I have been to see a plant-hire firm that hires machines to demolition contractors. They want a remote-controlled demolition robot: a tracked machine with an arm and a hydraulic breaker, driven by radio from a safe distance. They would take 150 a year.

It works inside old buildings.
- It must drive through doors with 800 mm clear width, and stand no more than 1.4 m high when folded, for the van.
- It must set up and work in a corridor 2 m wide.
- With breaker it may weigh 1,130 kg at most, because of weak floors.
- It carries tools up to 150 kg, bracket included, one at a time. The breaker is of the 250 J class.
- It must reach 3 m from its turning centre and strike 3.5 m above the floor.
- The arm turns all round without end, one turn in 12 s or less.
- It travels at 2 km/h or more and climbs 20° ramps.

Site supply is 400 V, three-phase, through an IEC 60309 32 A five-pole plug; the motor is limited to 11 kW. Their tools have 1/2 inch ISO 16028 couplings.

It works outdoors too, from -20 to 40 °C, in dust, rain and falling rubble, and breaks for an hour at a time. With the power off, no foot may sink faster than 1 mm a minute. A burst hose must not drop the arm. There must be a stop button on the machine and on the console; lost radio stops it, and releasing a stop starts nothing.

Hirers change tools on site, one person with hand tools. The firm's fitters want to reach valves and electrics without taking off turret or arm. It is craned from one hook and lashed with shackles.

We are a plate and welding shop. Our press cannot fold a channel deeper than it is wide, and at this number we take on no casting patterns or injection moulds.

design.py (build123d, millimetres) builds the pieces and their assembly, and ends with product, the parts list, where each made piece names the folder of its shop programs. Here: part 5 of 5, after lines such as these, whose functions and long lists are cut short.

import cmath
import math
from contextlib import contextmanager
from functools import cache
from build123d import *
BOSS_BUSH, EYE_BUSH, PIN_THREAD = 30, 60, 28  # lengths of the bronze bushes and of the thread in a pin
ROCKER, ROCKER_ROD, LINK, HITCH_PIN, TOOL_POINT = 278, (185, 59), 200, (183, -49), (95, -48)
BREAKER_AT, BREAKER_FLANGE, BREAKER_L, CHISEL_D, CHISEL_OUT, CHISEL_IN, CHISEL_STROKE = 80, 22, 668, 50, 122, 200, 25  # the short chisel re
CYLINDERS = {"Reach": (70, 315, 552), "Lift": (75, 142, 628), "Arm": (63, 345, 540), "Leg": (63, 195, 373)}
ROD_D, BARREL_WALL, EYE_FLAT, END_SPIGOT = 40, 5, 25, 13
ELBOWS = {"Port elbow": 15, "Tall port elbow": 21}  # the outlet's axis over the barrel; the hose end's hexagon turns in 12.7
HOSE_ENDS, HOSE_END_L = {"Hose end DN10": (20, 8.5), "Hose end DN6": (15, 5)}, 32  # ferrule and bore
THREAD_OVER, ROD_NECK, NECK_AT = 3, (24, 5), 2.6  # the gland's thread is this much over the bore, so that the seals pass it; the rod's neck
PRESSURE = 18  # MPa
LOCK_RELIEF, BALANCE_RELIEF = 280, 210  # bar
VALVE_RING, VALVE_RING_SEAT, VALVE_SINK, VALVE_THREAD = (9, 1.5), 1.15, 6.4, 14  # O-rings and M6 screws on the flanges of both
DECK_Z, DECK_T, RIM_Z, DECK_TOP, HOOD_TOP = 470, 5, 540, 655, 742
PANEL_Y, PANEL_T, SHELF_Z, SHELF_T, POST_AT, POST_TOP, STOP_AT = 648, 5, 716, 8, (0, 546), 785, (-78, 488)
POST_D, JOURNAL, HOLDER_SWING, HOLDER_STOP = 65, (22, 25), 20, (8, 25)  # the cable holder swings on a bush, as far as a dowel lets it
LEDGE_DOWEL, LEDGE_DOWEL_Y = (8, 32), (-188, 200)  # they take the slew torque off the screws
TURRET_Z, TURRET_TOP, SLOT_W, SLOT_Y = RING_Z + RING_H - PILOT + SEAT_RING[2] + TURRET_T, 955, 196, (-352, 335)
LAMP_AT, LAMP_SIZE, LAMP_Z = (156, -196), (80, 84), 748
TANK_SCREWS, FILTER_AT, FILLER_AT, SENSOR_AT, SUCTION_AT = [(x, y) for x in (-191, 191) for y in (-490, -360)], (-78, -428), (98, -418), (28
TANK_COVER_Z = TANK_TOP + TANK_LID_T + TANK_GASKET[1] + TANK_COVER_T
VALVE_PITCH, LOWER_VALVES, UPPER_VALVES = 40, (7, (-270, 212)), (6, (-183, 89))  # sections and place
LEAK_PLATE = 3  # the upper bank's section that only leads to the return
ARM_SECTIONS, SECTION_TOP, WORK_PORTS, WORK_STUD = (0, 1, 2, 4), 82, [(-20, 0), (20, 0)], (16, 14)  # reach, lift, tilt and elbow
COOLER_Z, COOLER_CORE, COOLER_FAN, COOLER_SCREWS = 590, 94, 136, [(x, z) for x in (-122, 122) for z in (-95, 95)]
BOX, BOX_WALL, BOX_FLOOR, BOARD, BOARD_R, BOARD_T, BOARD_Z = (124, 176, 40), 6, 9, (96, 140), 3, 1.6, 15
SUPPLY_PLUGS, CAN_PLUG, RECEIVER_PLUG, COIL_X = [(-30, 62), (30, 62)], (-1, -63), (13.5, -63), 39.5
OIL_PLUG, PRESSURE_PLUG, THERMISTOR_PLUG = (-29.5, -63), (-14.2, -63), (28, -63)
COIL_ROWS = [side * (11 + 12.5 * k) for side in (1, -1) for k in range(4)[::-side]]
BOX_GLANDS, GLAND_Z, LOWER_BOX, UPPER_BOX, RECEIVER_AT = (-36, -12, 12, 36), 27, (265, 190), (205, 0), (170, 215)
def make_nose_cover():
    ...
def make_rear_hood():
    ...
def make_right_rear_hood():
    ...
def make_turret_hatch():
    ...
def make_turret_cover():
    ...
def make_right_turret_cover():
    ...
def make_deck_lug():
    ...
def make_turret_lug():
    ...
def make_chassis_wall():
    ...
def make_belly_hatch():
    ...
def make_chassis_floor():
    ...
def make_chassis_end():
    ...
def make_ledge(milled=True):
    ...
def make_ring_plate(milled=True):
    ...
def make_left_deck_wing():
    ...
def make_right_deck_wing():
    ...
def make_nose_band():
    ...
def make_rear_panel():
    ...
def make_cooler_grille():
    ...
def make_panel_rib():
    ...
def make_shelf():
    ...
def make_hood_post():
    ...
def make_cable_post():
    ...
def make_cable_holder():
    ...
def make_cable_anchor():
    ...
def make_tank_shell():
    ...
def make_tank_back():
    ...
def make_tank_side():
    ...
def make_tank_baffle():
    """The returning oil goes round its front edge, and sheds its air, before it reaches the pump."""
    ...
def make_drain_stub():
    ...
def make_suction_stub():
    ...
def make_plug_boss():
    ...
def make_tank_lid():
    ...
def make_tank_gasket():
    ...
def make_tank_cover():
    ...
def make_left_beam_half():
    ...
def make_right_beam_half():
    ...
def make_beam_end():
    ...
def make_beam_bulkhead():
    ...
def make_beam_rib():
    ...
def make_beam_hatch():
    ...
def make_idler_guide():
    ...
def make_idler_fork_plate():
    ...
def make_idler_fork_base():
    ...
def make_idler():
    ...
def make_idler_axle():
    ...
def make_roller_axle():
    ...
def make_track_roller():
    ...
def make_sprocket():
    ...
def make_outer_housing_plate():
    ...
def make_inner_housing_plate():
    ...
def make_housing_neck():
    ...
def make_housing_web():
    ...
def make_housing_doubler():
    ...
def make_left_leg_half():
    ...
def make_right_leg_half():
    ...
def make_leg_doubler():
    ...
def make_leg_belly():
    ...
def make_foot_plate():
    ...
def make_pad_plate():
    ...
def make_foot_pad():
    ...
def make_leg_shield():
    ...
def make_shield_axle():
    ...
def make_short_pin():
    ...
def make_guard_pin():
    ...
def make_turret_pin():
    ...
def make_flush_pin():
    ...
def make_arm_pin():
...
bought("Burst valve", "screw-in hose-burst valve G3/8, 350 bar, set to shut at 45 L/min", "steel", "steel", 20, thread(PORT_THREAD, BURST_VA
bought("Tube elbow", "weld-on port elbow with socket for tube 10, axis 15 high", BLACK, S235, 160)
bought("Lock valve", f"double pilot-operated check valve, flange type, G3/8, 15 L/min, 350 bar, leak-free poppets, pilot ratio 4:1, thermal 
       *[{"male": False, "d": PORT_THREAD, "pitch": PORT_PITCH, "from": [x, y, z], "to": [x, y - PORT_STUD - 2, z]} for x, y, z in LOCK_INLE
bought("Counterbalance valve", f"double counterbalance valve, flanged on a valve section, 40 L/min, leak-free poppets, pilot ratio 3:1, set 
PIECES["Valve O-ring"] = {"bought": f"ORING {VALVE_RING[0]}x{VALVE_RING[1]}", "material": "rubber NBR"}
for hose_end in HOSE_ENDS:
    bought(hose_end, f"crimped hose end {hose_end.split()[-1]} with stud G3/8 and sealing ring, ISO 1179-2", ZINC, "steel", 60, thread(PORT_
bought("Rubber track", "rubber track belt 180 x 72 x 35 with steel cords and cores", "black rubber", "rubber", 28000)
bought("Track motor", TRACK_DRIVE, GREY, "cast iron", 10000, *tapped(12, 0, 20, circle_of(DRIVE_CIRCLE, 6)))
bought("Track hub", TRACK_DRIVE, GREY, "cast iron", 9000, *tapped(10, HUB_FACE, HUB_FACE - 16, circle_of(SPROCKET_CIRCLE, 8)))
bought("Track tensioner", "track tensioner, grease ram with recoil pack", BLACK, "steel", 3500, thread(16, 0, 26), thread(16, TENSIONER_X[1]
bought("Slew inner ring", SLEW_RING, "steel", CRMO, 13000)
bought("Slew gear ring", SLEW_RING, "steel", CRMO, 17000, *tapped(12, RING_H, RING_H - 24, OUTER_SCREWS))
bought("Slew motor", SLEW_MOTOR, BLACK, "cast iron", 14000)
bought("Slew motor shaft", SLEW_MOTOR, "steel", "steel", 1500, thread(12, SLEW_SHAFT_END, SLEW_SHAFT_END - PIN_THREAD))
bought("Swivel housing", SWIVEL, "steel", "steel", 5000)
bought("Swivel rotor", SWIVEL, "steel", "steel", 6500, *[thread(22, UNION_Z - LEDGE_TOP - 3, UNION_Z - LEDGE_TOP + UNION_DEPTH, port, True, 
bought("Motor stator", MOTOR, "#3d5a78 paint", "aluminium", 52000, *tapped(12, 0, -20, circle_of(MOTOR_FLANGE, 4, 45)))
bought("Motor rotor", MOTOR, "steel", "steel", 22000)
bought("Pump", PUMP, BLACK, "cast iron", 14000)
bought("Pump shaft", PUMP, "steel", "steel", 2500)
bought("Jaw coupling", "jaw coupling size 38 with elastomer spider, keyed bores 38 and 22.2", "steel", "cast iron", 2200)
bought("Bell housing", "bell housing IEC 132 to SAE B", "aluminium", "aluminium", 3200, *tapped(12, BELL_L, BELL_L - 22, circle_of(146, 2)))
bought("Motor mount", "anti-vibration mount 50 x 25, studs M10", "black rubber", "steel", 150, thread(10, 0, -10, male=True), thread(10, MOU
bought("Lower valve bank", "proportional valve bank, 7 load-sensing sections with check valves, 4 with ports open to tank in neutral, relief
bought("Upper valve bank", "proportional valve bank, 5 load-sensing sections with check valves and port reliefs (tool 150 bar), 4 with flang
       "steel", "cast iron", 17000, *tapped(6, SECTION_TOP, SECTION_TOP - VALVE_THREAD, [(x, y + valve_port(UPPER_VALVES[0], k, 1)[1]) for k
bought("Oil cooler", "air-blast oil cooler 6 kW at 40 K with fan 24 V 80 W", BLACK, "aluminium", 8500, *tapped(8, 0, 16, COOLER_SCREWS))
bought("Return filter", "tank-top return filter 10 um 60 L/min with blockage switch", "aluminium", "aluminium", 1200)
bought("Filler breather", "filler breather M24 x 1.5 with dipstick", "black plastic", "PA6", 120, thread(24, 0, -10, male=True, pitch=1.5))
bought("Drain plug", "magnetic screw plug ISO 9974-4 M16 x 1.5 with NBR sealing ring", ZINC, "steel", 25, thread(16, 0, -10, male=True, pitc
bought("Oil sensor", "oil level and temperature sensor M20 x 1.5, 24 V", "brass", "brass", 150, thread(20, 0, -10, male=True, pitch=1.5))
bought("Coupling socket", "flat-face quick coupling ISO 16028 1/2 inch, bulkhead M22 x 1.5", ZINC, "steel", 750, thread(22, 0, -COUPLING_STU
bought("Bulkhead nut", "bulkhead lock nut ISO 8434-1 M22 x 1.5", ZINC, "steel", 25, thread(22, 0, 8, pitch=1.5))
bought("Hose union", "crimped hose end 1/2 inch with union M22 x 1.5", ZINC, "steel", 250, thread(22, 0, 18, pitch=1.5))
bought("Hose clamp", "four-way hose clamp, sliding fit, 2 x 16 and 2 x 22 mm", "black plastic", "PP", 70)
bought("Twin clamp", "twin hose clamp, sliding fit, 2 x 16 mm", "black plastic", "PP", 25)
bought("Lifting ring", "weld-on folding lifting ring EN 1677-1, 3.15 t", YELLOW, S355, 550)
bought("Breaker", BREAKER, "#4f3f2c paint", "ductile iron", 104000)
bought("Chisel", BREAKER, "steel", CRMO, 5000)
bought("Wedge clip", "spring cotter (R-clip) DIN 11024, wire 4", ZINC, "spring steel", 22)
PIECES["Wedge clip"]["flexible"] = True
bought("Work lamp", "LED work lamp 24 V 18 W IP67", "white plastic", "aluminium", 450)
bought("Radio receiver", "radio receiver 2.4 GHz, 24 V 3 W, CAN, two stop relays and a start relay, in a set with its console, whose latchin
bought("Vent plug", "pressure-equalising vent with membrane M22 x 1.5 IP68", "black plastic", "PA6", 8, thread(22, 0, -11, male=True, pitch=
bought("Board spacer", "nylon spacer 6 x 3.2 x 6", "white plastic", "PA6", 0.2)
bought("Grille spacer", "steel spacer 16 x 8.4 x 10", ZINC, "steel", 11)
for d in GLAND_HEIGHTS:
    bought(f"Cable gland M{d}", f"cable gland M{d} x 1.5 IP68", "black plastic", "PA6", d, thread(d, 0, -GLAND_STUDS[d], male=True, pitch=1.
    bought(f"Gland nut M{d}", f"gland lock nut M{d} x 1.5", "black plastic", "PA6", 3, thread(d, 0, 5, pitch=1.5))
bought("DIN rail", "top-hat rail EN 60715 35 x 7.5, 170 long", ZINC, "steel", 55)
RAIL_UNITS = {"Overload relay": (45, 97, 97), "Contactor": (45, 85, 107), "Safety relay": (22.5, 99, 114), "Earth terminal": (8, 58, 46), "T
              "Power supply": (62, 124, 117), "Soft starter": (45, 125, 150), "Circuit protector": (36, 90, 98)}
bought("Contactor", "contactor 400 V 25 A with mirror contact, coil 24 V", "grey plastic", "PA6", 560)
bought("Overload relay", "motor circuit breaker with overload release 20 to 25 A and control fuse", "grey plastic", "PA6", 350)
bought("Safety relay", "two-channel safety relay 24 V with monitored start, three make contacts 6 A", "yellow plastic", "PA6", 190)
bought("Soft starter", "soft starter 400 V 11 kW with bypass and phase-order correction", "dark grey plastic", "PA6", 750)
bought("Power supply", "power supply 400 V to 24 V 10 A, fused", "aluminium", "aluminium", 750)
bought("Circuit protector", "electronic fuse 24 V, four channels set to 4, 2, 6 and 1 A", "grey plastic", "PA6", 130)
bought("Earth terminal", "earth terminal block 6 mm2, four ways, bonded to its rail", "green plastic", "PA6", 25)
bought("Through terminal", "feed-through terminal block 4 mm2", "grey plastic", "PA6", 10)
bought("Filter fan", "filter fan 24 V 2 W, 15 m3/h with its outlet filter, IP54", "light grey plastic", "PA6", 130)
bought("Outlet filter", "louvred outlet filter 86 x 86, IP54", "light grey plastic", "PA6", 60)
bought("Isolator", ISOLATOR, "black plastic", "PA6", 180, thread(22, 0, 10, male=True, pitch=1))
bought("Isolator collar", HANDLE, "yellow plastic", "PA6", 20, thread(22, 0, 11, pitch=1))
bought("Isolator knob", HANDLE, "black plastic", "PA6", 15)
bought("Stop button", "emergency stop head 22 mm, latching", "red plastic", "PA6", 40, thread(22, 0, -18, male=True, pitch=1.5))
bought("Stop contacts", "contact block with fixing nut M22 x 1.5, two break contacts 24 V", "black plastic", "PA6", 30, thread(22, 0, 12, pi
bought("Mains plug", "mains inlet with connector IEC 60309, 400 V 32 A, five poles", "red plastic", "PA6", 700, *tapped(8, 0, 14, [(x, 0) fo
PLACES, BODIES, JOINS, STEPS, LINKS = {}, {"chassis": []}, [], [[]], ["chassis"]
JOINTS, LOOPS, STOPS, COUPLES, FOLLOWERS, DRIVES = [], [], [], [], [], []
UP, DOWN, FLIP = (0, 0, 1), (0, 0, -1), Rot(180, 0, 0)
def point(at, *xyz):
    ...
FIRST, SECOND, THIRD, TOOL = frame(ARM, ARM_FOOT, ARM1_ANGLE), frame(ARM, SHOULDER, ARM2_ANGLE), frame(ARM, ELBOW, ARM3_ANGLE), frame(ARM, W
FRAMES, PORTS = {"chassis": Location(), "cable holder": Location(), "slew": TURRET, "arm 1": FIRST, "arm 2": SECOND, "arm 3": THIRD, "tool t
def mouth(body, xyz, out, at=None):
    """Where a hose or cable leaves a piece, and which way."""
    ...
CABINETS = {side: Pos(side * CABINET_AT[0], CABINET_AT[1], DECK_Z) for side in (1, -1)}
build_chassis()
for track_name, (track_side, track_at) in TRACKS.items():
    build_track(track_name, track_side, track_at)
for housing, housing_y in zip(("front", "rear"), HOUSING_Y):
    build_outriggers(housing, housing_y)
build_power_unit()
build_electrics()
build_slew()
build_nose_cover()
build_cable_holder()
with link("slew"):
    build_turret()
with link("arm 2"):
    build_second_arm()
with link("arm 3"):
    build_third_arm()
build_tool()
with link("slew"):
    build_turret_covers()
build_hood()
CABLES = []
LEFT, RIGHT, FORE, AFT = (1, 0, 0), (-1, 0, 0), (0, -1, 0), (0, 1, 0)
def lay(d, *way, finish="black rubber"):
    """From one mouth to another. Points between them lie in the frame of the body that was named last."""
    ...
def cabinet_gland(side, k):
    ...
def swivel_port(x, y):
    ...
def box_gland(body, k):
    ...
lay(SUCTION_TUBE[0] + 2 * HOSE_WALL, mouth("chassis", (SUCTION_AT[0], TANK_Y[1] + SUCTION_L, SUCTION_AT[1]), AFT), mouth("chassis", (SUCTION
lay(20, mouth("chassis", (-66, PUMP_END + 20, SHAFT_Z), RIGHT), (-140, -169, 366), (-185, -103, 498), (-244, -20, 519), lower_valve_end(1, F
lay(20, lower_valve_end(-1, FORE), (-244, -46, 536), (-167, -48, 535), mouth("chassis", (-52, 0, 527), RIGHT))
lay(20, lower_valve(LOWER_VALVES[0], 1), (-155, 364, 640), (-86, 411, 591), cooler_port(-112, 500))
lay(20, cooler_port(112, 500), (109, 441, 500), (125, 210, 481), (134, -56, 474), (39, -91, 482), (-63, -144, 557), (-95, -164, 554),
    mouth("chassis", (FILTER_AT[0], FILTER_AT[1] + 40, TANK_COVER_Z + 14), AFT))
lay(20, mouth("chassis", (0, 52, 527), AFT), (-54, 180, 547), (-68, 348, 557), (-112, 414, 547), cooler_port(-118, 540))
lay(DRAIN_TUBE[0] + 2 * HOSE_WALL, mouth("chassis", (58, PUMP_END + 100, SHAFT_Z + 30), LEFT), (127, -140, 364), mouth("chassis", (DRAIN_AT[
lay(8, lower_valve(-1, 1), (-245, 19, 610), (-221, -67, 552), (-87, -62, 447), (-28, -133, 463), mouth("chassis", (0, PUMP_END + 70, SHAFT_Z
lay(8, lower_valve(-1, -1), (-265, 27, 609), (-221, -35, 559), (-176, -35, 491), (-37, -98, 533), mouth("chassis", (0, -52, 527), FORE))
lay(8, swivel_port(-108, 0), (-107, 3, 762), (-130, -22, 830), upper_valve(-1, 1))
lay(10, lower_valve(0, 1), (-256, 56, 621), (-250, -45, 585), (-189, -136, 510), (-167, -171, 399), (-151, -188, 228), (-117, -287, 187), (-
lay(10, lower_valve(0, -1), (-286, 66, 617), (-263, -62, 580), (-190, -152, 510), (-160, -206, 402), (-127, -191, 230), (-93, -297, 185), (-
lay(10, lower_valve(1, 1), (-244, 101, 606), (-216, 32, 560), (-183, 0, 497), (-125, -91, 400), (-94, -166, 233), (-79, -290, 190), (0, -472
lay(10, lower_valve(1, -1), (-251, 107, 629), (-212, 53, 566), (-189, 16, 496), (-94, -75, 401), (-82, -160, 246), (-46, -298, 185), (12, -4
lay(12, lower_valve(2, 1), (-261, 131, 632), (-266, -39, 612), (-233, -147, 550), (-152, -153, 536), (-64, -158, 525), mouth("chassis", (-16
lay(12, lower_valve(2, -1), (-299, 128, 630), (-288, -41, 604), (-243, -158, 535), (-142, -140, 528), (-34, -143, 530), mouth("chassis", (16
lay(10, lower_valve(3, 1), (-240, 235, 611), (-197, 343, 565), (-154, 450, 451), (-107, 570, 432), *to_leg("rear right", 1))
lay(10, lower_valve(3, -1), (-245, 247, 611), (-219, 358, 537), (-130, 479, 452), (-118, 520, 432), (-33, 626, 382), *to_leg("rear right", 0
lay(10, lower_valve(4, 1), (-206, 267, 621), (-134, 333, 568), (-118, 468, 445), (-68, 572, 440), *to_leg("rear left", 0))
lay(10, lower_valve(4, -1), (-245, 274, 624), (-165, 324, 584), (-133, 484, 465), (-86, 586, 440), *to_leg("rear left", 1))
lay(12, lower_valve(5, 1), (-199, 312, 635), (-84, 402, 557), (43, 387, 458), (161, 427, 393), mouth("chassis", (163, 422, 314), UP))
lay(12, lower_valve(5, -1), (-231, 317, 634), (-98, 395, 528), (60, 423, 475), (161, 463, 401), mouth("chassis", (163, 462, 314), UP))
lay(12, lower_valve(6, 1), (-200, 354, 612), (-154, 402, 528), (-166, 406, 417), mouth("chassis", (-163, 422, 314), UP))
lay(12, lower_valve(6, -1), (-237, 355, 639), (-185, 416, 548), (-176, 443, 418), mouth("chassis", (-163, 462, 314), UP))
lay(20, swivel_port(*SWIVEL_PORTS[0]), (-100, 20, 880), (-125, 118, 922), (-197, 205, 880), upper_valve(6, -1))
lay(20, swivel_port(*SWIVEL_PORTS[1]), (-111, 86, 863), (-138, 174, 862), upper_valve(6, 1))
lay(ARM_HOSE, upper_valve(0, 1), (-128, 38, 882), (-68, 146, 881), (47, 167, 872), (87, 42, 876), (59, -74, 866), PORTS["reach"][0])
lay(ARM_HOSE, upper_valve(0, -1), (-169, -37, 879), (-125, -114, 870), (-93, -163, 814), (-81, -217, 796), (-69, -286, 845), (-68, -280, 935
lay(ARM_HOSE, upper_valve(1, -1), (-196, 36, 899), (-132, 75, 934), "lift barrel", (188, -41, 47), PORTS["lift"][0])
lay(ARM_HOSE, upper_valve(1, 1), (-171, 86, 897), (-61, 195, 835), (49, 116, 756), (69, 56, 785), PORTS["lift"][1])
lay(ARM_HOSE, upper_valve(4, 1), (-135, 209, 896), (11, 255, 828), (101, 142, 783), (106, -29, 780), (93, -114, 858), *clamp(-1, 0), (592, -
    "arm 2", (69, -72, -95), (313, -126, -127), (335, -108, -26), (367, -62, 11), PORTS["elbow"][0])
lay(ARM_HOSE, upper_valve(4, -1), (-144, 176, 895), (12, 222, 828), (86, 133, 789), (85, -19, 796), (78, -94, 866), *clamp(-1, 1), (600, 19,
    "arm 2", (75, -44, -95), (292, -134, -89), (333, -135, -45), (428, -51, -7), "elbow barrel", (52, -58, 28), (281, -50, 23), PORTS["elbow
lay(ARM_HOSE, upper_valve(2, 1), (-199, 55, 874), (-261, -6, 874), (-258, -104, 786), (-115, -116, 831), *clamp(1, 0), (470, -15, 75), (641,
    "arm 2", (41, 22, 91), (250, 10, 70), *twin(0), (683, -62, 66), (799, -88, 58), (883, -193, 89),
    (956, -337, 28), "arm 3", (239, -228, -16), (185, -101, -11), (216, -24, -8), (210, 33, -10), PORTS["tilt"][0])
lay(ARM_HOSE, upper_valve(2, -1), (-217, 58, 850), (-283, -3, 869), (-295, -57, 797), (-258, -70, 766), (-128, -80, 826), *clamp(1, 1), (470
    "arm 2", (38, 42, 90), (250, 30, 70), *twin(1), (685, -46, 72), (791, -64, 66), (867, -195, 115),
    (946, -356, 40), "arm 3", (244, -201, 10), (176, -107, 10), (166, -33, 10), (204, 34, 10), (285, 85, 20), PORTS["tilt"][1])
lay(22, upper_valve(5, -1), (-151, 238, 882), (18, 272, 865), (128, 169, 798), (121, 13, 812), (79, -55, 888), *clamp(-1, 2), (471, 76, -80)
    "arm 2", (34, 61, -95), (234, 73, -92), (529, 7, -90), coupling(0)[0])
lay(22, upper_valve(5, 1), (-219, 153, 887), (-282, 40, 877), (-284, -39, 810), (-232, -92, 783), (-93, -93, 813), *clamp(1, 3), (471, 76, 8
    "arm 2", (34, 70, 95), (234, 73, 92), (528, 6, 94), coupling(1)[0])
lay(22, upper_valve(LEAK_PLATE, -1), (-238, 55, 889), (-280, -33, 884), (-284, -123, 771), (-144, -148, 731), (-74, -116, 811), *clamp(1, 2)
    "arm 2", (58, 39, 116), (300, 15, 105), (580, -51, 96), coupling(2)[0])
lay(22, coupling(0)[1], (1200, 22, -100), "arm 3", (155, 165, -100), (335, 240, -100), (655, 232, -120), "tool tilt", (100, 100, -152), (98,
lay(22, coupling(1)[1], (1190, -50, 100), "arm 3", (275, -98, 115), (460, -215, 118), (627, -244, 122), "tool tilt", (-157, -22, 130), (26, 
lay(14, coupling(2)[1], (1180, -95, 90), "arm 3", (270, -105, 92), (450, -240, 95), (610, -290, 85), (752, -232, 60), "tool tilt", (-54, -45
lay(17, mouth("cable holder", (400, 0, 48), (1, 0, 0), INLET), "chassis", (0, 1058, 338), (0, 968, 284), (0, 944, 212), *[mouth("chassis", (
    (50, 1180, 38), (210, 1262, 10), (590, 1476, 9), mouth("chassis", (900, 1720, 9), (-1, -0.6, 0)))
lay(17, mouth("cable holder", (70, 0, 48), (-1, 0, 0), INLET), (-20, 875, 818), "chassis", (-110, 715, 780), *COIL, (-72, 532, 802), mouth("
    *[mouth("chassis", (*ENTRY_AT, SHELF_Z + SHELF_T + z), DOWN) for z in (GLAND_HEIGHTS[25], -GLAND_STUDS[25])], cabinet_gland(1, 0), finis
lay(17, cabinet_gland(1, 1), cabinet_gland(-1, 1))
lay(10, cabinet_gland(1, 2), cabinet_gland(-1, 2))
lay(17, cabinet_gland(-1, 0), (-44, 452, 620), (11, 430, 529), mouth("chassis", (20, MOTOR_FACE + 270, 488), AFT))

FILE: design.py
lay(10, cabinet_gland(-1, 3), (-70, 470, 668), (60, 420, 620), (190, 365, 530), box_gland("chassis", 0))
lay(6, cabinet_gland(-1, 4), (-75, 507, 676), (-20, 491, 660), (20, 465, 617), mouth("chassis", (15, PANEL_Y - PANEL_T - COOLER_FAN, COOLER_Z), FORE))

# The stop circuit: to the button, and through the slip ring to the receiver's stop and start relays
lay(6, cabinet_gland(1, 4), (60, 522, 700), (-20, 495, 700), mouth("chassis", (STOP_AT[0] + 15, STOP_AT[1], SHELF_Z - 20), LEFT))
lay(8, cabinet_gland(1, 3), (86, 461, 670), (79, 330, 598), (50, 150, 500), mouth("chassis", (0, 32, 476), AFT))
lay(8, swivel_port(100, 26), (105, 70, 700), (125, 140, 700), mouth("slew", (RECEIVER_AT[0] - 25, RECEIVER_AT[1] - 35, TURRET_Z + GLAND_Z), FORE))

# Lower board to valve coils, slip ring, oil sensor and filter switch
lay(10, box_gland("chassis", 1), (225, 361, 531), (101, 322, 549), (-120, 325, 519), mouth("chassis", (LOWER_VALVES[1][0] + 66, 332, DECK_Z + 42), LEFT))
lay(8, box_gland("chassis", 2), (271, 344, 527), (246, 290, 606), (197, 111, 534), (104, 19, 509), mouth("chassis", (32, 0, 476), LEFT))
lay(5, box_gland("chassis", 3), (300, 332, 531), (295, 268, 574), (272, 2, 491), (236, -299, 521), (151, -464, 581), (63, -453, 606), mouth("chassis", (*SENSOR_AT, TANK_COVER_Z + 28), UP))
lay(4, mouth("chassis", (SENSOR_AT[0] - 10, SENSOR_AT[1], TANK_COVER_Z + 20), RIGHT), mouth("chassis", (FILTER_AT[0] + 40, FILTER_AT[1], TANK_COVER_Z + 35), LEFT))

# Upper board to slip ring, receiver, valve coils and lamps
lay(8, box_gland("slew", 0), (131, 156, 725), (83, 96, 732), (90, 0, 713), swivel_port(95, -20))
lay(6, box_gland("slew", 1), mouth("slew", (UPPER_BOX[0] + BOX_GLANDS[1], RECEIVER_AT[1] - 35, TURRET_Z + GLAND_Z), FORE))
lay(10, box_gland("slew", 2), (184, 157, 713), (133, 165, 713), (21, 178, 716), mouth("slew", (UPPER_VALVES[1][0] + 66, 190, TURRET_Z + 42), LEFT))
lay(5, box_gland("slew", 3), (240, 142, 733), (234, 83, 781), (191, -77, 771), mouth("slew", (LAMP_AT[0] + 15, LAMP_AT[1] + LAMP_SIZE[1] / 2, LAMP_Z + 30), AFT))
lay(5, mouth("slew", (UPPER_VALVES[1][0] - 66, -10, TURRET_Z + 42), RIGHT), (-281, -41, 726), (-200, -104, 765), mouth("slew", (-LAMP_AT[0] - 15, LAMP_AT[1] + LAMP_SIZE[1] / 2, LAMP_Z + 30), AFT))


def through_gland(gland, size=16):
    """Leads the cable that ends at a gland on through it, and gives the place where its cores part."""
    body, at, out = gland
    inner = [a - (GLAND_HEIGHTS[size] + GLAND_STUDS[size]) * o for a, o in zip(at, out)]
    for way in (cable["through"] for cable in CABLES):
        if way[0][1] == at:
            way.insert(0, [body, inner, out])
        elif way[-1][1] == at:
            way.append([body, inner, way[-1][2]])
    return [body, inner, [-o for o in out]]


def terminal(name, end, pole=0, level=0.5):
    """The way into a rail unit's top (end 1) or bottom (-1), from in front of it."""
    piece, count = name.split("-")
    (width, depth, height), at = RAIL_UNITS[piece], PLACES[piece][int(count) - 1]
    x, y, z = pole * width / 3.5, end * (depth / 2 + 13), level * (height - 22)
    return [mouth("chassis", (x, y, max(height - 18, z + 24)), DOWN, at), mouth("chassis", (x, y, z + 13), DOWN, at), mouth("chassis", (x, end * depth / 2, z), (0, end, 0), at)]


def wire_cabinets():
    def via(side, *points):
        """Points in a cabinet, x outward."""
        return [tuple(point(CABINETS[side], side * x, y, z)) for x, y, z in points]

    def bridge(d, a, b, colour, rise):
        """From one terminal to another of the same row, over the units between them."""
        (_, start, out), (_, end, _) = a[-1], b[-1]
        z, way = DECK_Z + RAIL_Z + out[2] * rise, Vector(end[0] - start[0], end[1] - start[1]).normalized()
        lay(d, a[-1], *[mouth("chassis", Vector(*at[:2], z) + way * run, way) for at, run in ((start, 10), (end, -10))], b[-1], finish=colour)

    (mains, power_out, control_out, radio, button), (motor, power_in, control_in, board, fan) = [
        [through_gland(cabinet_gland(side, k), size) for k, (_, _, size) in enumerate(CABINET_GLANDS)] for side in CABINETS]
    frame_earth, outer_earth, left_earth, left_lid, right_earth, right_lid = [mouth("chassis", (0, 0, 16), UP, at) for at in PLACES["Earth stud"]]
    green, blue, violet = "green plastic", "blue plastic", "#7040a0 plastic"
    for pole, colour in zip((-1, 0, 1), ("brown plastic", "black plastic", "grey plastic")):
        level = 0.5 + 0.15 * pole
        lay(4, mains, mouth("chassis", (31, ISOLATOR_AT[0] + 12 * pole, ISOLATOR_AT[1]), RIGHT, CABINETS[1]), finish=colour)
        lay(4, mouth("chassis", (62 + 13 * pole, ISOLATOR_AT[0] + 15, ISOLATOR_AT[1] - 24), DOWN, CABINETS[1]), terminal("Overload relay-1", 1, pole, 0.8)[-1], finish=colour)
        for a, b, end in (("Overload relay-1", "Contactor-1", -1), ("Contactor-1", "Contactor-2", 1)):
            bridge(4, terminal(a, end, pole, level), terminal(b, end, pole, level), colour, 62)
        lay(4, power_out, *via(1, (-40 + 8 * pole, -56, 95)), *terminal("Contactor-2", -1, pole, 0.8), finish=colour)
        lay(4, power_in, *via(-1, (-44 - 8 * pole, -70, 160)), *terminal("Soft starter-1", 1, pole, 0.6), finish=colour)
        lay(4, motor, *via(-1, (-54 - 5 * pole, -50, 145), (-54 - 5 * pole, -54, 62), (-30 + 8 * pole, -54, 44)), *terminal("Soft starter-1", -1, pole, 0.6), finish=colour)
        if pole:
            lay(3, power_out, *via(1, (0, -46, 112 + 4 * pole), (55 + 10 * pole, -40, 66)), *terminal("Overload relay-1", -1, pole, 0.9), finish=colour)
            lay(3, power_in, *via(-1, (-20, -62, 138 + 3 * pole), (40 + 10 * pole, -48, 105), (52 + 15 * pole, -44, 50)), *terminal("Power supply-1", -1, -pole, 0.7), finish=colour)
    for way in ((mains, left_earth), (power_out, left_earth), (left_lid, left_earth), (outer_earth, frame_earth), (power_in, right_earth), (motor, right_earth), (right_lid, right_earth)):
        lay(4, *way, finish=green)
    lay(3, left_earth, *via(1, (-30, -30, 168), (-56, 20, 156)), *terminal("Earth terminal-1", 1, 0, 0.7)[1:], finish=green)
    lay(3, right_earth, *via(-1, (20, -40, 172), (10, 10, 156)), *terminal("Earth terminal-3", 1, 0, 0.7), finish=green)
    lay(3, right_earth, *via(-1, (58, -52, 135), (54, -44, 50)), *terminal("Power supply-1", -1, 0, 0.7), finish=green)
    # 24 V: the supply's plus goes to the fuse's four channels and its minus to an earth terminal, from which the returns part
    bridge(2.5, terminal("Power supply-1", 1, 0, 0.35), terminal("Circuit protector-1", 1, 0, 0.4), blue, 82)
    bridge(2.5, terminal("Power supply-1", 1, -1, 0.15), terminal("Earth terminal-2", 1, 0, 0.4), blue, 74)
    for cable, pole in ((fan, -1), (board, 1)):
        lay(2.5, cable, *terminal("Circuit protector-1", 1, pole, 0.7), finish=blue)
        lay(2.5, cable, *via(-1, (-10, -20, 192 + 2 * pole), (17, 18, 166)), *terminal("Earth terminal-2", 1, pole, 0.7)[1:], finish=blue)
    lay(2, board, *terminal("Soft starter-1", 1, 1.5, 0.8), finish=blue)
    lay(2.5, control_in, *terminal("Circuit protector-1", -1, 1, 0.7), finish=blue)
    lay(2.5, control_in, *via(-1, (-62, -30, 40), (-30, 20, 24), (12, 34, 32)), terminal("Earth terminal-2", -1, 1, 0.7)[-1], finish=blue)
    # The cabinets' fans share the fuse of the cooler's fan
    (left_plus, left_minus), (right_plus, right_minus) = [[mouth("chassis", (x, (VENT_HOLE - 1) / 2, -20), AFT, at) for x in (-4, 4)] for at in PLACES["Filter fan"]]
    for lead in (left_plus, left_minus):
        lay(2, control_out, lead, finish=blue)
    lay(2, control_in, *terminal("Circuit protector-1", 1, -1, 0.85), finish=blue)
    lay(2, right_plus, *via(-1, (25, -66, 180), (-35, -40, 188)), *terminal("Circuit protector-1", 1, -1, 0.55), finish=blue)
    lay(2, right_minus, *via(-1, (17, -38, 132)), *terminal("Earth terminal-2", 1, 0, 0.9), finish=blue)
    # The valve rail goes from its fuse to the left cabinet, through the safety relay's third contact, back to the through terminal, and only from there to the boards
    lay(2.5, control_in, *terminal("Circuit protector-1", -1, -1, 0.7), finish=violet)
    lay(2.5, control_out, *via(1, (-70, -48, 136)), *terminal("Safety relay-1", 1, 1, 0.85), finish=violet)
    lay(2.5, control_out, *via(1, (-70, -48, 66)), *terminal("Safety relay-1", -1, 1, 0.85), finish=violet)
    lay(2.5, control_in, *via(-1, (-47, -16, 50)), *terminal("Through terminal-1", -1, 0, 0.7), finish=violet)
    lay(2.5, board, *via(-1, (-47, -10, 168)), *terminal("Through terminal-1", 1, 0, 0.7), finish=violet)
    # The safety relay takes its supply, both stop channels and the start loop, and feeds the contactors' coils
    for end in (1, -1):
        lay(2, control_out, *via(1, (-74, -46, RAIL_Z + 34 * end)), *terminal("Safety relay-1", end, -1, 0.85), finish=blue)
    for cable, pole in ((button, 0), (radio, -1)):
        lay(2, cable, *terminal("Safety relay-1", 1, pole, 0.6), finish=blue)
    for pole, unit in ((-1, "Contactor-1"), (1, "Contactor-2")):
        for end in (1, -1):
            bridge(2, terminal("Safety relay-1", end, pole, 0.1), terminal(unit, end, 0, 0.12), blue, 66 - 4 * pole)


def wire_control_boxes():
    outputs, bus = [(side * COIL_X, y) for side in (-1, 1) for y in COIL_ROWS], [SUPPLY_PLUGS[1], CAN_PLUG]
    by_gland = {"chassis": ([SUPPLY_PLUGS[0], THERMISTOR_PLUG, outputs[14]], outputs[:14] + [PRESSURE_PLUG], bus, [OIL_PLUG]),
                "slew": ([SUPPLY_PLUGS[0], CAN_PLUG], [RECEIVER_PLUG], outputs[:10] + outputs[14:15], outputs[15:])}
    for at, (body, looms) in zip(PLACES["Valve driver board"], by_gland.items()):
        for k, plugs in enumerate(looms):
            cores = through_gland(box_gland(body, k))
            for x, y in plugs:
                above = [mouth(body, (BOX_GLANDS[k], 58, 19), FORE, at)] * (y < 0) + [mouth(body, (x, y + 16, 19), FORE, at)] * (y < BOX[1] / 2 - 45)
                lay(1.6, cores, *above, mouth(body, (x, y, BOARD_T + 1), UP, at), finish="red plastic")


wire_cabinets()
wire_control_boxes()


def arm_move(seconds, slew, *strokes):
    return {"move": {"slew": slew, **{f"{name} rod": stroke for name, stroke in zip(("reach", "lift", "elbow", "tilt"), strokes)}}, "seconds": seconds}


BLOWS = [{"move": {"chisel": CHISEL_STROKE * k}, "seconds": 0.1} for k in (1, 0, 1, 0)]
SHOW = [arm_move(0.8, 0, 40, -20, -25, 4), arm_move(0.6, 0, 76, -35, -47, 7), arm_move(1.2, 50, 106, 44, 61, 46), arm_move(0.6, 50, 29, 67, 93, 48), *BLOWS, arm_move(1.2, 28, 106, -4, 80, -67), *BLOWS, arm_move(1.2, 0, 0, 0, 0, 0)]
SHOW[0]["move"]["rear left rod"], SHOW[1]["move"]["rear left rod"] = -110, 0
SHOW[-1]["move"] |= {"left track": 360, "right track": 360}


def oil_way(name, kind):
    """From the mouth of a cylinder's foot port to the room behind its piston."""
    _, at, out = PORTS[name][0]
    return {"of": "oil", "bar": 10 * PRESSURE, "in": [a - 3 * o for a, o in zip(at, out)], "out": point(FRAMES[f"{name} barrel"], barrel_start(kind) + END_SPIGOT + 17, 0)}


def copies(piece, shape):
    return [at * shape for at in PLACES[piece]]


if __name__ == "__main__":
    assembly = Compound(children=[
        *copies("Chassis floor", make_chassis_floor()),  # Chassis floor
        *copies("Chassis wall", make_chassis_wall()),  # Chassis wall
        *copies("Chassis end", make_chassis_end()),  # Chassis end
        *copies("Ledge", make_ledge()),  # Ledge
        *copies("Ledge dowel", make_dowel(*LEDGE_DOWEL)),  # Ledge dowel
        *copies("Belly hatch", make_belly_hatch()),  # Belly hatch
        *copies("Left beam half", make_left_beam_half()),  # Left beam half
        *copies("Right beam half", make_right_beam_half()),  # Right beam half
        *copies("Beam bulkhead", make_beam_bulkhead()),  # Beam bulkhead
        *copies("Idler guide", make_idler_guide()),  # Idler guide
        *copies("Beam end", make_beam_end()),  # Beam end
        *copies("Beam rib", make_beam_rib()),  # Beam rib
        *copies("Left deck wing", make_left_deck_wing()),  # Left deck wing
        *copies("Weld nut M8", make_weld_nut(8)),  # Weld nut M8
        *copies("Weld nut M6", make_weld_nut(6)),  # Weld nut M6
        *copies("Right deck wing", make_right_deck_wing()),  # Right deck wing
        *copies("Earth stud", make_earth_stud()),  # Earth stud
        *copies("Nose band", make_nose_band()),  # Nose band
        *copies("Rear panel", make_rear_panel()),  # Rear panel
        *copies("Panel rib", make_panel_rib()),  # Panel rib
        *copies("Shelf", make_shelf()),  # Shelf
        *copies("Cable post", make_cable_post()),  # Cable post
        *copies("Hood post", make_hood_post()),  # Hood post
        *copies("Deck lug", make_deck_lug()),  # Deck lug
        *copies("Idler fork base", make_idler_fork_base()),  # Idler fork base
        *copies("Idler fork plate", make_idler_fork_plate()),  # Idler fork plate
        *copies("Track tensioner", make_track_tensioner()),  # Track tensioner
        *copies("Hex screw M16x35, thread lock", make_screw("ISO4017 M16x35")),  # Hex screw M16x35, thread lock
        *copies("Idler", make_idler()),  # Idler
        *copies("Idler hub", make_arm_boss()),  # Idler hub
        *copies("Boss bush", make_bush(BOSS_BUSH)),  # Boss bush
        *copies("Dust seal", make_dust_seal()),  # Dust seal
        *copies("Idler axle", make_idler_axle()),  # Idler axle
        *copies("Track roller", make_track_roller()),  # Track roller
        *copies("Roller axle", make_roller_axle()),  # Roller axle
        *copies("Lock nut M12", make_lock_nut(12)),  # Lock nut M12
        *copies("Hex screw M12x180, thread lock", make_screw("ISO4017 M12x180")),  # Hex screw M12x180, thread lock
        *copies("Beam hatch", make_beam_hatch()),  # Beam hatch
        *copies("Button screw M6x10, thread lock", make_screw("ISO7380 M6x10")),  # Button screw M6x10, thread lock
        *copies("Track motor", make_track_motor()),  # Track motor
        *copies("Track hub", make_track_hub()),  # Track hub
        *copies("Hex screw M12x30, thread lock", make_screw("ISO4017 M12x30")),  # Hex screw M12x30, thread lock
        *copies("Sprocket", make_sprocket()),  # Sprocket
        *copies("Cap screw M10x35, thread lock", make_screw("ISO4762 M10x35")),  # Cap screw M10x35, thread lock
        *copies("Rubber track", make_rubber_track()),  # Rubber track
        *copies("Inner housing plate", make_inner_housing_plate()),  # Inner housing plate
        *copies("Housing neck", make_housing_neck()),  # Housing neck
        *copies("Housing web", make_housing_web()),  # Housing web
        *copies("Outer housing plate", make_outer_housing_plate()),  # Outer housing plate
        *copies("Housing doubler", make_housing_doubler()),  # Housing doubler
        *copies("Leg boss", make_leg_boss()),  # Leg boss
        *copies("Shield axle", make_shield_axle()),  # Shield axle
        *copies("Dowel", make_dowel()),  # Dowel
        *copies("Left leg half", make_left_leg_half()),  # Left leg half
        *copies("Right leg half", make_right_leg_half()),  # Right leg half
        *copies("Leg belly", make_leg_belly()),  # Leg belly
        *copies("Foot plate", make_foot_plate()),  # Foot plate
        *copies("Leg doubler", make_leg_doubler()),  # Leg doubler
        *copies("Pin collar", make_pin_collar()),  # Pin collar
        *copies("Foot pad", make_foot_pad()),  # Foot pad
        *copies("Pad plate", make_pad_plate()),  # Pad plate
        *copies("Cap screw M10x16, thread lock", make_screw("ISO4762 M10x16")),  # Cap screw M10x16, thread lock
        *copies("Leg barrel", make_leg_barrel()),  # Leg barrel
        *copies("Cylinder end 63", make_cylinder_end_63()),  # Cylinder end 63
        *copies("Barrel block 63", make_barrel_block_63()),  # Barrel block 63
        *copies("Port elbow", make_port_elbow(ELBOWS["Port elbow"])),  # Port elbow
        *copies("Tall port elbow", make_port_elbow(ELBOWS["Tall port elbow"])),  # Tall port elbow
        *copies("Burst valve", make_burst_valve()),  # Burst valve
        *copies("Tube elbow", make_tube_elbow()),  # Tube elbow

        *copies("Port block", make_port_block()),  # Port block
        *copies("Transfer tube", make_transfer_tube()),  # Transfer tube
        *copies("Lock valve", make_lock_valve()),  # Lock valve
        *copies("Valve O-ring", make_o_ring(*VALVE_RING)),  # Valve O-ring
        *copies("Cap screw M6x30, thread lock", make_screw("ISO4762 M6x30")),  # Cap screw M6x30, thread lock
        *copies("Hose end DN6", make_hose_end(*HOSE_ENDS["Hose end DN6"])),  # Hose end DN6
        *copies("Hose end DN10", make_hose_end(*HOSE_ENDS["Hose end DN10"])),  # Hose end DN10
        *copies("Wide eye", make_wide_eye()),  # Wide eye
        *copies("Wide rod eye", make_wide_rod_eye()),  # Wide rod eye
        *copies("Eye bush", make_bush(EYE_BUSH)),  # Eye bush
        *copies("Leg rod", make_leg_rod()),  # Leg rod
        *copies("Gland 63", make_gland_63()),  # Gland 63
        *copies("Back-up ring 63", make_backup_ring(63)),  # Back-up ring 63
        *copies("Rod seal", make_rod_seal(*ROD_SEAL_GROOVE)),  # Rod seal
        *copies("Rod wiper", make_rod_seal(*WIPER_GROOVE)),  # Rod wiper
        *copies("Gland O-ring 63", make_o_ring(58)),  # Gland O-ring 63
        *copies("Piston O-ring", make_o_ring(ROD_NECK[0])),  # Piston O-ring
        *copies("Piston 63", make_piston_63()),  # Piston 63
        *copies("Piston seal 63", make_piston_seal(63)),  # Piston seal 63
        *copies("Flush pin", make_flush_pin()),  # Flush pin
        *copies("Pin sleeve", make_pin_sleeve()),  # Pin sleeve
        *copies("Flush cap", make_flush_cap()),  # Flush cap
        *copies("Countersunk screw M8x20, thread lock", make_screw("ISO10642 M8x20")),  # Countersunk screw M8x20, thread lock
        *copies("Leg pin", make_leg_pin()),  # Leg pin
        *copies("Pin cap", make_pin_cap()),  # Pin cap
        *copies("Hex screw M12x25, thread lock", make_screw("ISO4017 M12x25")),  # Hex screw M12x25, thread lock
        *copies("Leg shield", make_leg_shield()),  # Leg shield
        *copies("Shoulder screw, thread lock", make_shoulder_screw()),  # Shoulder screw, thread lock
        *copies("Motor mount", make_rubber_mount()),  # Motor mount
        *copies("Motor stator", make_motor_stator()),  # Motor stator
        *copies("Motor rotor", make_motor_rotor()),  # Motor rotor
        *copies("Jaw coupling", make_jaw_coupling()),  # Jaw coupling
        *copies("Bell housing", make_bell_housing()),  # Bell housing
        *copies("Cap screw M12x35, thread lock", make_screw("ISO4762 M12x35")),  # Cap screw M12x35, thread lock
        *copies("Pump", make_pump()),  # Pump
        *copies("Pump shaft", make_pump_shaft()),  # Pump shaft
        *copies("Lock nut M10", make_lock_nut(10)),  # Lock nut M10
        *copies("Tank shell", make_tank_shell()),  # Tank shell
        *copies("Tank back", make_tank_back()),  # Tank back
        *copies("Tank baffle", make_tank_baffle()),  # Tank baffle
        *copies("Tank side", make_tank_side()),  # Tank side
        *copies("Suction stub", make_suction_stub()),  # Suction stub
        *copies("Drain stub", make_drain_stub()),  # Drain stub
        *copies("Tank lid", make_tank_lid()),  # Tank lid
        *copies("Plug boss", make_plug_boss()),  # Plug boss
        *copies("Drain plug", make_drain_plug()),  # Drain plug
        *copies("Tank gasket", make_tank_gasket()),  # Tank gasket
        *copies("Tank cover", make_tank_cover()),  # Tank cover
        *copies("Return filter", make_return_filter()),  # Return filter
        *copies("Cap screw M8x20, thread lock", make_screw("ISO4762 M8x20")),  # Cap screw M8x20, thread lock
        *copies("Filler breather", make_filler_breather()),  # Filler breather
        *copies("Oil sensor", make_oil_sensor()),  # Oil sensor
        *copies("Cap screw M6x20, thread lock", make_screw("ISO4762 M6x20")),  # Cap screw M6x20, thread lock
        *copies("Oil cooler", make_oil_cooler()),  # Oil cooler
        *copies("Cooler grille", make_cooler_grille()),  # Cooler grille
        *copies("Grille spacer", make_grille_spacer()),  # Grille spacer
        *copies("Button screw M8x30, thread lock", make_screw("ISO7380 M8x30")),  # Button screw M8x30, thread lock
        *copies("Button screw M8x16, thread lock", make_screw("ISO7380 M8x16")),  # Button screw M8x16, thread lock
        *copies("Cabinet", make_cabinet()),  # Cabinet
        *copies("Right cabinet", make_right_cabinet()),  # Right cabinet
        *copies("Cabinet front", make_cabinet_front()),  # Cabinet front
        *copies("Cabinet end", make_cabinet_end()),  # Cabinet end
        *copies("Cabinet vent end", make_cabinet_vent_end()),  # Cabinet vent end
        *copies("Switchgear plate", make_switchgear_plate()),  # Switchgear plate
        *copies("Filter fan", make_filter(30)),  # Filter fan
        *copies("Outlet filter", make_filter(6)),  # Outlet filter
        *copies("Cap screw M4x5, thread lock", make_screw("ISO4762 M4x5")),  # Cap screw M4x5, thread lock
        *copies("Cap screw M4x20, thread lock", make_screw("ISO4762 M4x20")),  # Cap screw M4x20, thread lock
        *copies("Lid bar", make_lid_bar()),  # Lid bar
        *copies("Weld nut M4", make_weld_nut(4)),  # Weld nut M4
        *copies("Cable gland M25", make_cable_gland(25)),  # Cable gland M25
        *copies("Gland nut M25", make_gland_nut(25)),  # Gland nut M25
        *copies("Cable gland M16", make_cable_gland(16)),  # Cable gland M16
        *copies("Gland nut M16", make_gland_nut(16)),  # Gland nut M16
        *copies("DIN rail", make_din_rail()),  # DIN rail
        *copies("Cap screw M4x8, thread lock", make_screw("ISO4762 M4x8")),  # Cap screw M4x8, thread lock
        *copies("Overload relay", make_rail_unit(*RAIL_UNITS["Overload relay"])),  # Overload relay
        *copies("Contactor", make_rail_unit(*RAIL_UNITS["Contactor"])),  # Contactor
        *copies("Soft starter", make_rail_unit(*RAIL_UNITS["Soft starter"])),  # Soft starter
        *copies("Power supply", make_rail_unit(*RAIL_UNITS["Power supply"])),  # Power supply
        *copies("Safety relay", make_rail_unit(*RAIL_UNITS["Safety relay"])),  # Safety relay
        *copies("Circuit protector", make_rail_unit(*RAIL_UNITS["Circuit protector"])),  # Circuit protector
        *copies("Earth terminal", make_rail_unit(*RAIL_UNITS["Earth terminal"])),  # Earth terminal
        *copies("Through terminal", make_rail_unit(*RAIL_UNITS["Through terminal"])),  # Through terminal
        *copies("Vent plug", make_vent_plug()),  # Vent plug
        *copies("Isolator", make_isolator()),  # Isolator
        *copies("Isolator collar", make_isolator_collar()),  # Isolator collar
        *copies("Isolator knob", make_isolator_knob()),  # Isolator knob
        *copies("Cabinet lid", make_cabinet_lid()),  # Cabinet lid
        *copies("Cabinet gasket", make_cabinet_gasket()),  # Cabinet gasket
        *copies("Control box", make_control_box()),  # Control box
        *copies("Board spacer", make_board_spacer()),  # Board spacer
        *copies("Valve driver board", make_valve_driver_board()),  # Valve driver board
        *copies("Cap screw M3x12, thread lock", make_screw("ISO4762 M3x12")),  # Cap screw M3x12, thread lock
        *copies("Control box gasket", make_control_box_gasket()),  # Control box gasket
        *copies("Control box lid", make_control_box_lid()),  # Control box lid
        *copies("Cap screw M6x55, thread lock", make_screw("ISO4762 M6x55")),  # Cap screw M6x55, thread lock
        *copies("Lower valve bank", make_valve_bank(LOWER_VALVES[0])),  # Lower valve bank
        *copies("Cap screw M8x25, thread lock", make_screw("ISO4762 M8x25")),  # Cap screw M8x25, thread lock
        *copies("Stop contacts", make_stop_contacts()),  # Stop contacts
        *copies("Stop button", make_stop_button()),  # Stop button
        *copies("Ring plate", make_ring_plate()),  # Ring plate
        *copies("Slew motor", make_slew_motor()),  # Slew motor
        *copies("Slew motor shaft", make_slew_motor_shaft()),  # Slew motor shaft
        *copies("Slew pinion", make_slew_pinion()),  # Slew pinion
        *copies("End washer", make_end_washer()),  # End washer
        *copies("Swivel housing", make_swivel_housing()),  # Swivel housing
        *copies("Swivel rotor", make_swivel_rotor()),  # Swivel rotor
        *copies("Hex screw M10x30, thread lock", make_screw("ISO4017 M10x30")),  # Hex screw M10x30, thread lock
        *copies("Slew inner ring", make_slew_inner_ring()),  # Slew inner ring
        *copies("Slew gear ring", make_slew_gear_ring()),  # Slew gear ring
        *copies("Cap screw M12x50, thread lock", make_screw("ISO4762 M12x50")),  # Cap screw M12x50, thread lock
        *copies("Nose cover", make_nose_cover()),  # Nose cover
        *copies("Rear hood", make_rear_hood()),  # Rear hood
        *copies("Right rear hood", make_right_rear_hood()),  # Right rear hood
        *copies("Cover collar", make_cover_collar()),  # Cover collar
        *copies("Button screw M8x20, thread lock", make_screw("ISO7380 M8x20")),  # Button screw M8x20, thread lock
        *copies("Cable holder", make_cable_holder()),  # Cable holder
        *copies("Stop dowel", make_dowel(HOLDER_STOP[0], 24)),  # Stop dowel
        *copies("Holder bush", make_holder_bush()),  # Holder bush
        *copies("Cable grip", make_cable_grip()),  # Cable grip
        *copies("Cable anchor", make_cable_anchor()),  # Cable anchor
        *copies("Mains plug", make_mains_plug()),  # Mains plug
        *copies("Turret plate", make_turret_plate()),  # Turret plate
        *copies("Seat ring", make_seat_ring()),  # Seat ring
        *copies("Turret cheek", make_turret_cheek()),  # Turret cheek
        *copies("Turret lug", make_turret_lug()),  # Turret lug
        *copies("Lamp post", make_lamp_post()),  # Lamp post
        *copies("Countersunk screw M12x45, thread lock", make_screw("ISO10642 M12x45")),  # Countersunk screw M12x45, thread lock
        *copies("First arm side", make_first_arm_side()),  # First arm side
        *copies("First arm web", make_first_arm_web()),  # First arm web
        *copies("First arm back", make_first_arm_back()),  # First arm back
        *copies("Arm boss", make_arm_boss()),  # Arm boss
        *copies("Hose clamp", make_hose_clamp()),  # Hose clamp
        *copies("Cap screw M8x30, thread lock", make_screw("ISO4762 M8x30")),  # Cap screw M8x30, thread lock
        *copies("Turret pin", make_turret_pin()),  # Turret pin
        *copies("Reach barrel", make_reach_barrel()),  # Reach barrel
        *copies("Cylinder end 70", make_cylinder_end_70()),  # Cylinder end 70
        *copies("Barrel block 70", make_barrel_block_70()),  # Barrel block 70
        *copies("Reach rod", make_reach_rod()),  # Reach rod
        *copies("Narrow eye", make_narrow_eye()),  # Narrow eye
        *copies("Narrow rod eye", make_narrow_rod_eye()),  # Narrow rod eye
        *copies("Lift rod eye", make_lift_rod_eye()),  # Lift rod eye
        *copies("Rod saddle", make_rod_saddle()),  # Rod saddle
        *copies("High saddle", make_high_saddle()),  # High saddle
        *copies("Gland 70", make_gland_70()),  # Gland 70
        *copies("Back-up ring 70", make_backup_ring(70)),  # Back-up ring 70
        *copies("Gland O-ring 70", make_o_ring(65)),  # Gland O-ring 70
        *copies("Piston 70", make_piston_70()),  # Piston 70
        *copies("Piston seal 70", make_piston_seal(70)),  # Piston seal 70
        *copies("Mast guard", make_mast_guard()),  # Mast guard
        *copies("Lift guard", make_lift_guard()),  # Lift guard
        *copies("Slide pad", make_slide_pad()),  # Slide pad
        *copies("Countersunk screw M6x16, thread lock", make_screw("ISO10642 M6x16")),  # Countersunk screw M6x16, thread lock
        *copies("Button screw M8x12, thread lock", make_screw("ISO7380 M8x12")),  # Button screw M8x12, thread lock
        *copies("Lift barrel", make_lift_barrel()),  # Lift barrel
        *copies("Cylinder end 75", make_cylinder_end_75()),  # Cylinder end 75
        *copies("Barrel block 75", make_barrel_block_75()),  # Barrel block 75
        *copies("Lift rod", make_lift_rod()),  # Lift rod
        *copies("Gland 75", make_gland_75()),  # Gland 75
        *copies("Back-up ring 75", make_backup_ring(75)),  # Back-up ring 75
        *copies("Gland O-ring 75", make_o_ring(70)),  # Gland O-ring 75
        *copies("Piston 75", make_piston_75()),  # Piston 75
        *copies("Piston seal 75", make_piston_seal(75)),  # Piston seal 75
        *copies("Upper valve bank", make_valve_bank(UPPER_VALVES[0], LEAK_PLATE, ARM_SECTIONS)),  # Upper valve bank
        *copies("Counterbalance valve", make_counterbalance_valve()),  # Counterbalance valve
        *copies("Cap screw M6x40, thread lock", make_screw("ISO4762 M6x40")),  # Cap screw M6x40, thread lock
        *copies("Radio receiver", make_radio_receiver()),  # Radio receiver
        *copies("Cap screw M6x16, thread lock", make_screw("ISO4762 M6x16")),  # Cap screw M6x16, thread lock
        *copies("Work lamp", make_work_lamp()),  # Work lamp
        *copies("Cap screw M8x16, thread lock", make_screw("ISO4762 M8x16")),  # Cap screw M8x16, thread lock
        *copies("Turret cover", make_turret_cover()),  # Turret cover
        *copies("Right turret cover", make_right_turret_cover()),  # Right turret cover
        *copies("Turret hatch", make_turret_hatch()),  # Turret hatch
        *copies("Second arm side", make_second_arm_side()),  # Second arm side
        *copies("Second arm back", make_second_arm_back()),  # Second arm back
        *copies("Second arm belly", make_second_arm_belly()),  # Second arm belly
        *copies("Coupling bracket", make_coupling_bracket()),  # Coupling bracket
        *copies("Bracket foot", make_bracket_foot()),  # Bracket foot
        *copies("Coupling roof", make_coupling_roof()),  # Coupling roof
        *copies("Lifting ring", make_lifting_ring()),  # Lifting ring
        *copies("Twin clamp", make_twin_clamp()),  # Twin clamp
        *copies("Coupling socket", make_coupling_socket()),  # Coupling socket
        *copies("Bulkhead nut", make_bulkhead_nut()),  # Bulkhead nut
        *copies("Hose union", make_hose_union()),  # Hose union
        *copies("Arm pin", make_arm_pin()),  # Arm pin
        *copies("Third arm side", make_third_arm_side()),  # Third arm side
        *copies("Third arm back", make_third_arm_back()),  # Third arm back
        *copies("Third arm belly", make_third_arm_belly()),  # Third arm belly
        *copies("Third arm end", make_third_arm_end()),  # Third arm end
        *copies("Horn plate", make_horn_plate()),  # Horn plate
        *copies("Heel collar", make_heel_collar()),  # Heel collar
        *copies("Rocker boss", make_rocker_boss()),  # Rocker boss
        *copies("Arm barrel", make_arm_barrel()),  # Arm barrel
        *copies("Low saddle", make_low_saddle()),  # Low saddle
        *copies("Arm rod", make_arm_rod()),  # Arm rod
        *copies("Elbow barrel guard", make_elbow_barrel_guard()),  # Elbow barrel guard
        *copies("Elbow rod guard", make_elbow_rod_guard()),  # Elbow rod guard
        *copies("Guard pin", make_guard_pin()),  # Guard pin
        *copies("Tilt barrel guard", make_tilt_barrel_guard()),  # Tilt barrel guard
        *copies("Tilt rod guard", make_tilt_rod_guard()),  # Tilt rod guard
        *copies("Short pin", make_short_pin()),  # Short pin
        *copies("Hitch plate", make_hitch_plate()),  # Hitch plate
        *copies("Wedge seat", make_wedge_seat()),  # Wedge seat
        *copies("Hitch stub", make_hitch_stub()),  # Hitch stub
        *copies("Hitch pin", make_hitch_pin()),  # Hitch pin
        *copies("Tilt link", make_tilt_link()),  # Tilt link
        *copies("Rocker", make_rocker()),  # Rocker
        *copies("Rocker pin", make_rocker_pin()),  # Rocker pin
        *copies("Bracket plate", make_bracket_plate()),  # Bracket plate
        *copies("Bracket cheek", make_bracket_cheek()),  # Bracket cheek
        *copies("Breaker", make_breaker()),  # Breaker
        *copies("Chisel", make_chisel()),  # Chisel
        *copies("Hex screw M12x50, thread lock", make_screw("ISO4017 M12x50")),  # Hex screw M12x50, thread lock
        *copies("Lock wedge", make_lock_wedge()),  # Lock wedge
        *copies("Wedge clip", make_wedge_clip()),  # Wedge clip
    ])

    product = {
        "name": "Remote-controlled tracked demolition robot with hydraulic breaker",
        "yearly": 150,

        "pieces": PIECES,
        "bodies": BODIES,
        "joins": JOINS,
        "joints": JOINTS,
        "loops": LOOPS,
        "stops": STOPS,
        "couples": COUPLES,
        "followers": FOLLOWERS,
        "drives": DRIVES,
        "tools": [{"on": "Hitch plate-1", "at": point(TOOL, *TOOL_POINT), "payload_kg": 150}],  # the heaviest tool with its bracket, in place of the breaker; not on top of it
        # 400 V, three phases, 22 A: inlet, orange 5 x 4 mm2 cable; left cabinet: isolator, motor breaker, two contactors in series; right cabinet: soft starter;
        #   motor: 4 x 4 mm2 with a pair for its thermistors. Earth goes to each cabinet's stud, and from there to its lid and rail, the 24 V supply, the motor and the frame.
        # 24 V, 10 A, minus earthed, through four electronic fuses: the fans of cooler and cabinets (4 A, 2 x 1 mm2); logic (2 A: boards, sensors, receiver, lamps); valves (6 A); stop circuit (1 A).
        #   The control cable between the cabinets (5 x 1.5 mm2) carries minus, the stop circuit's and the left fan's plus, and the valve rail to the safety relay's third contact and back.
        #   The logic rail from its fuse and the switched valve rail from the through terminal go to the lower board (3 x 1.5 mm2), and from its second plug through the slip ring, with CAN, to the upper one.
        # Stop circuit, hard-wired: each of the safety relay's two channels runs through one contact of the stop button (4 x 0.5 mm2) and, by the slip ring (7 x 0.5 mm2),
        #   one stop relay of the receiver, which opens at the console's stop button and when the radio is lost. The relay drops both contactors and the valve rail. It closes again only on
        #   the receiver's start relay, in series with the contactors' mirror contacts: letting go of a stop starts nothing.
        # Each board switches 16 outputs on the high side, proof against short circuits, and holds the current of outputs 1 to 14 by a shunt for each spool.
        # Lower board: 1 to 14 pulse the coils (0.6 A, one loom) of four outriggers, slew and two tracks; 15 runs the soft starter. Pressure, oil level, oil temperature,
        #   the filter's switch and the motor's thermistors have an input each. The brakes of tracks and slew open with drive pressure.
        # Upper board: 1 to 10 pulse the coils of reach, lift, tilt, elbow and tool; 15 and 16 feed the lamps (0.75 A), the right one by a branch of the valve loom.
        #   The operator's eye closes the loop: there are no encoders.
        # Oil, 41 L/min up to 140 bar and 32 L/min at 180 (10.7 kW at the shaft): tank, pump, lower valves, swivel, upper valves; back through cooler and filter.
        #   Each cylinder and motor has two hoses. Both banks send their load signal to the pump, whose case drains to the tank. The tool's third hose takes its leak oil.
        #   No spool holds a load: each leg cylinder carries a lock valve; each arm cylinder has a counterbalance valve on its section, and a burst valve in each port.
        #   In neutral these eight spools open both ports to the tank, so that the pilots vent and the poppets seat.
        "cables": CABLES,
        "tolerances": {"together": [["Ledge", "Ring plate"], ["Chassis end", "Housing neck"]]},  # their dowel holes are reamed through both, screwed together, and the pairs are marked
        "order": STEPS[0],
        "show": SHOW,
        "spec": {"grams": 1130000, "volts": 400, "watts": 11000, "use": "outdoor", "celsius": [-20, 40],
                 "loads": [{"in": f"{kind} barrel-1", "bar": LOCK_RELIEF if kind == "Leg" else BALANCE_RELIEF} for kind in CYLINDERS], "flows": [oil_way("lift", "Lift"), oil_way("front left", "Leg")]},
    }
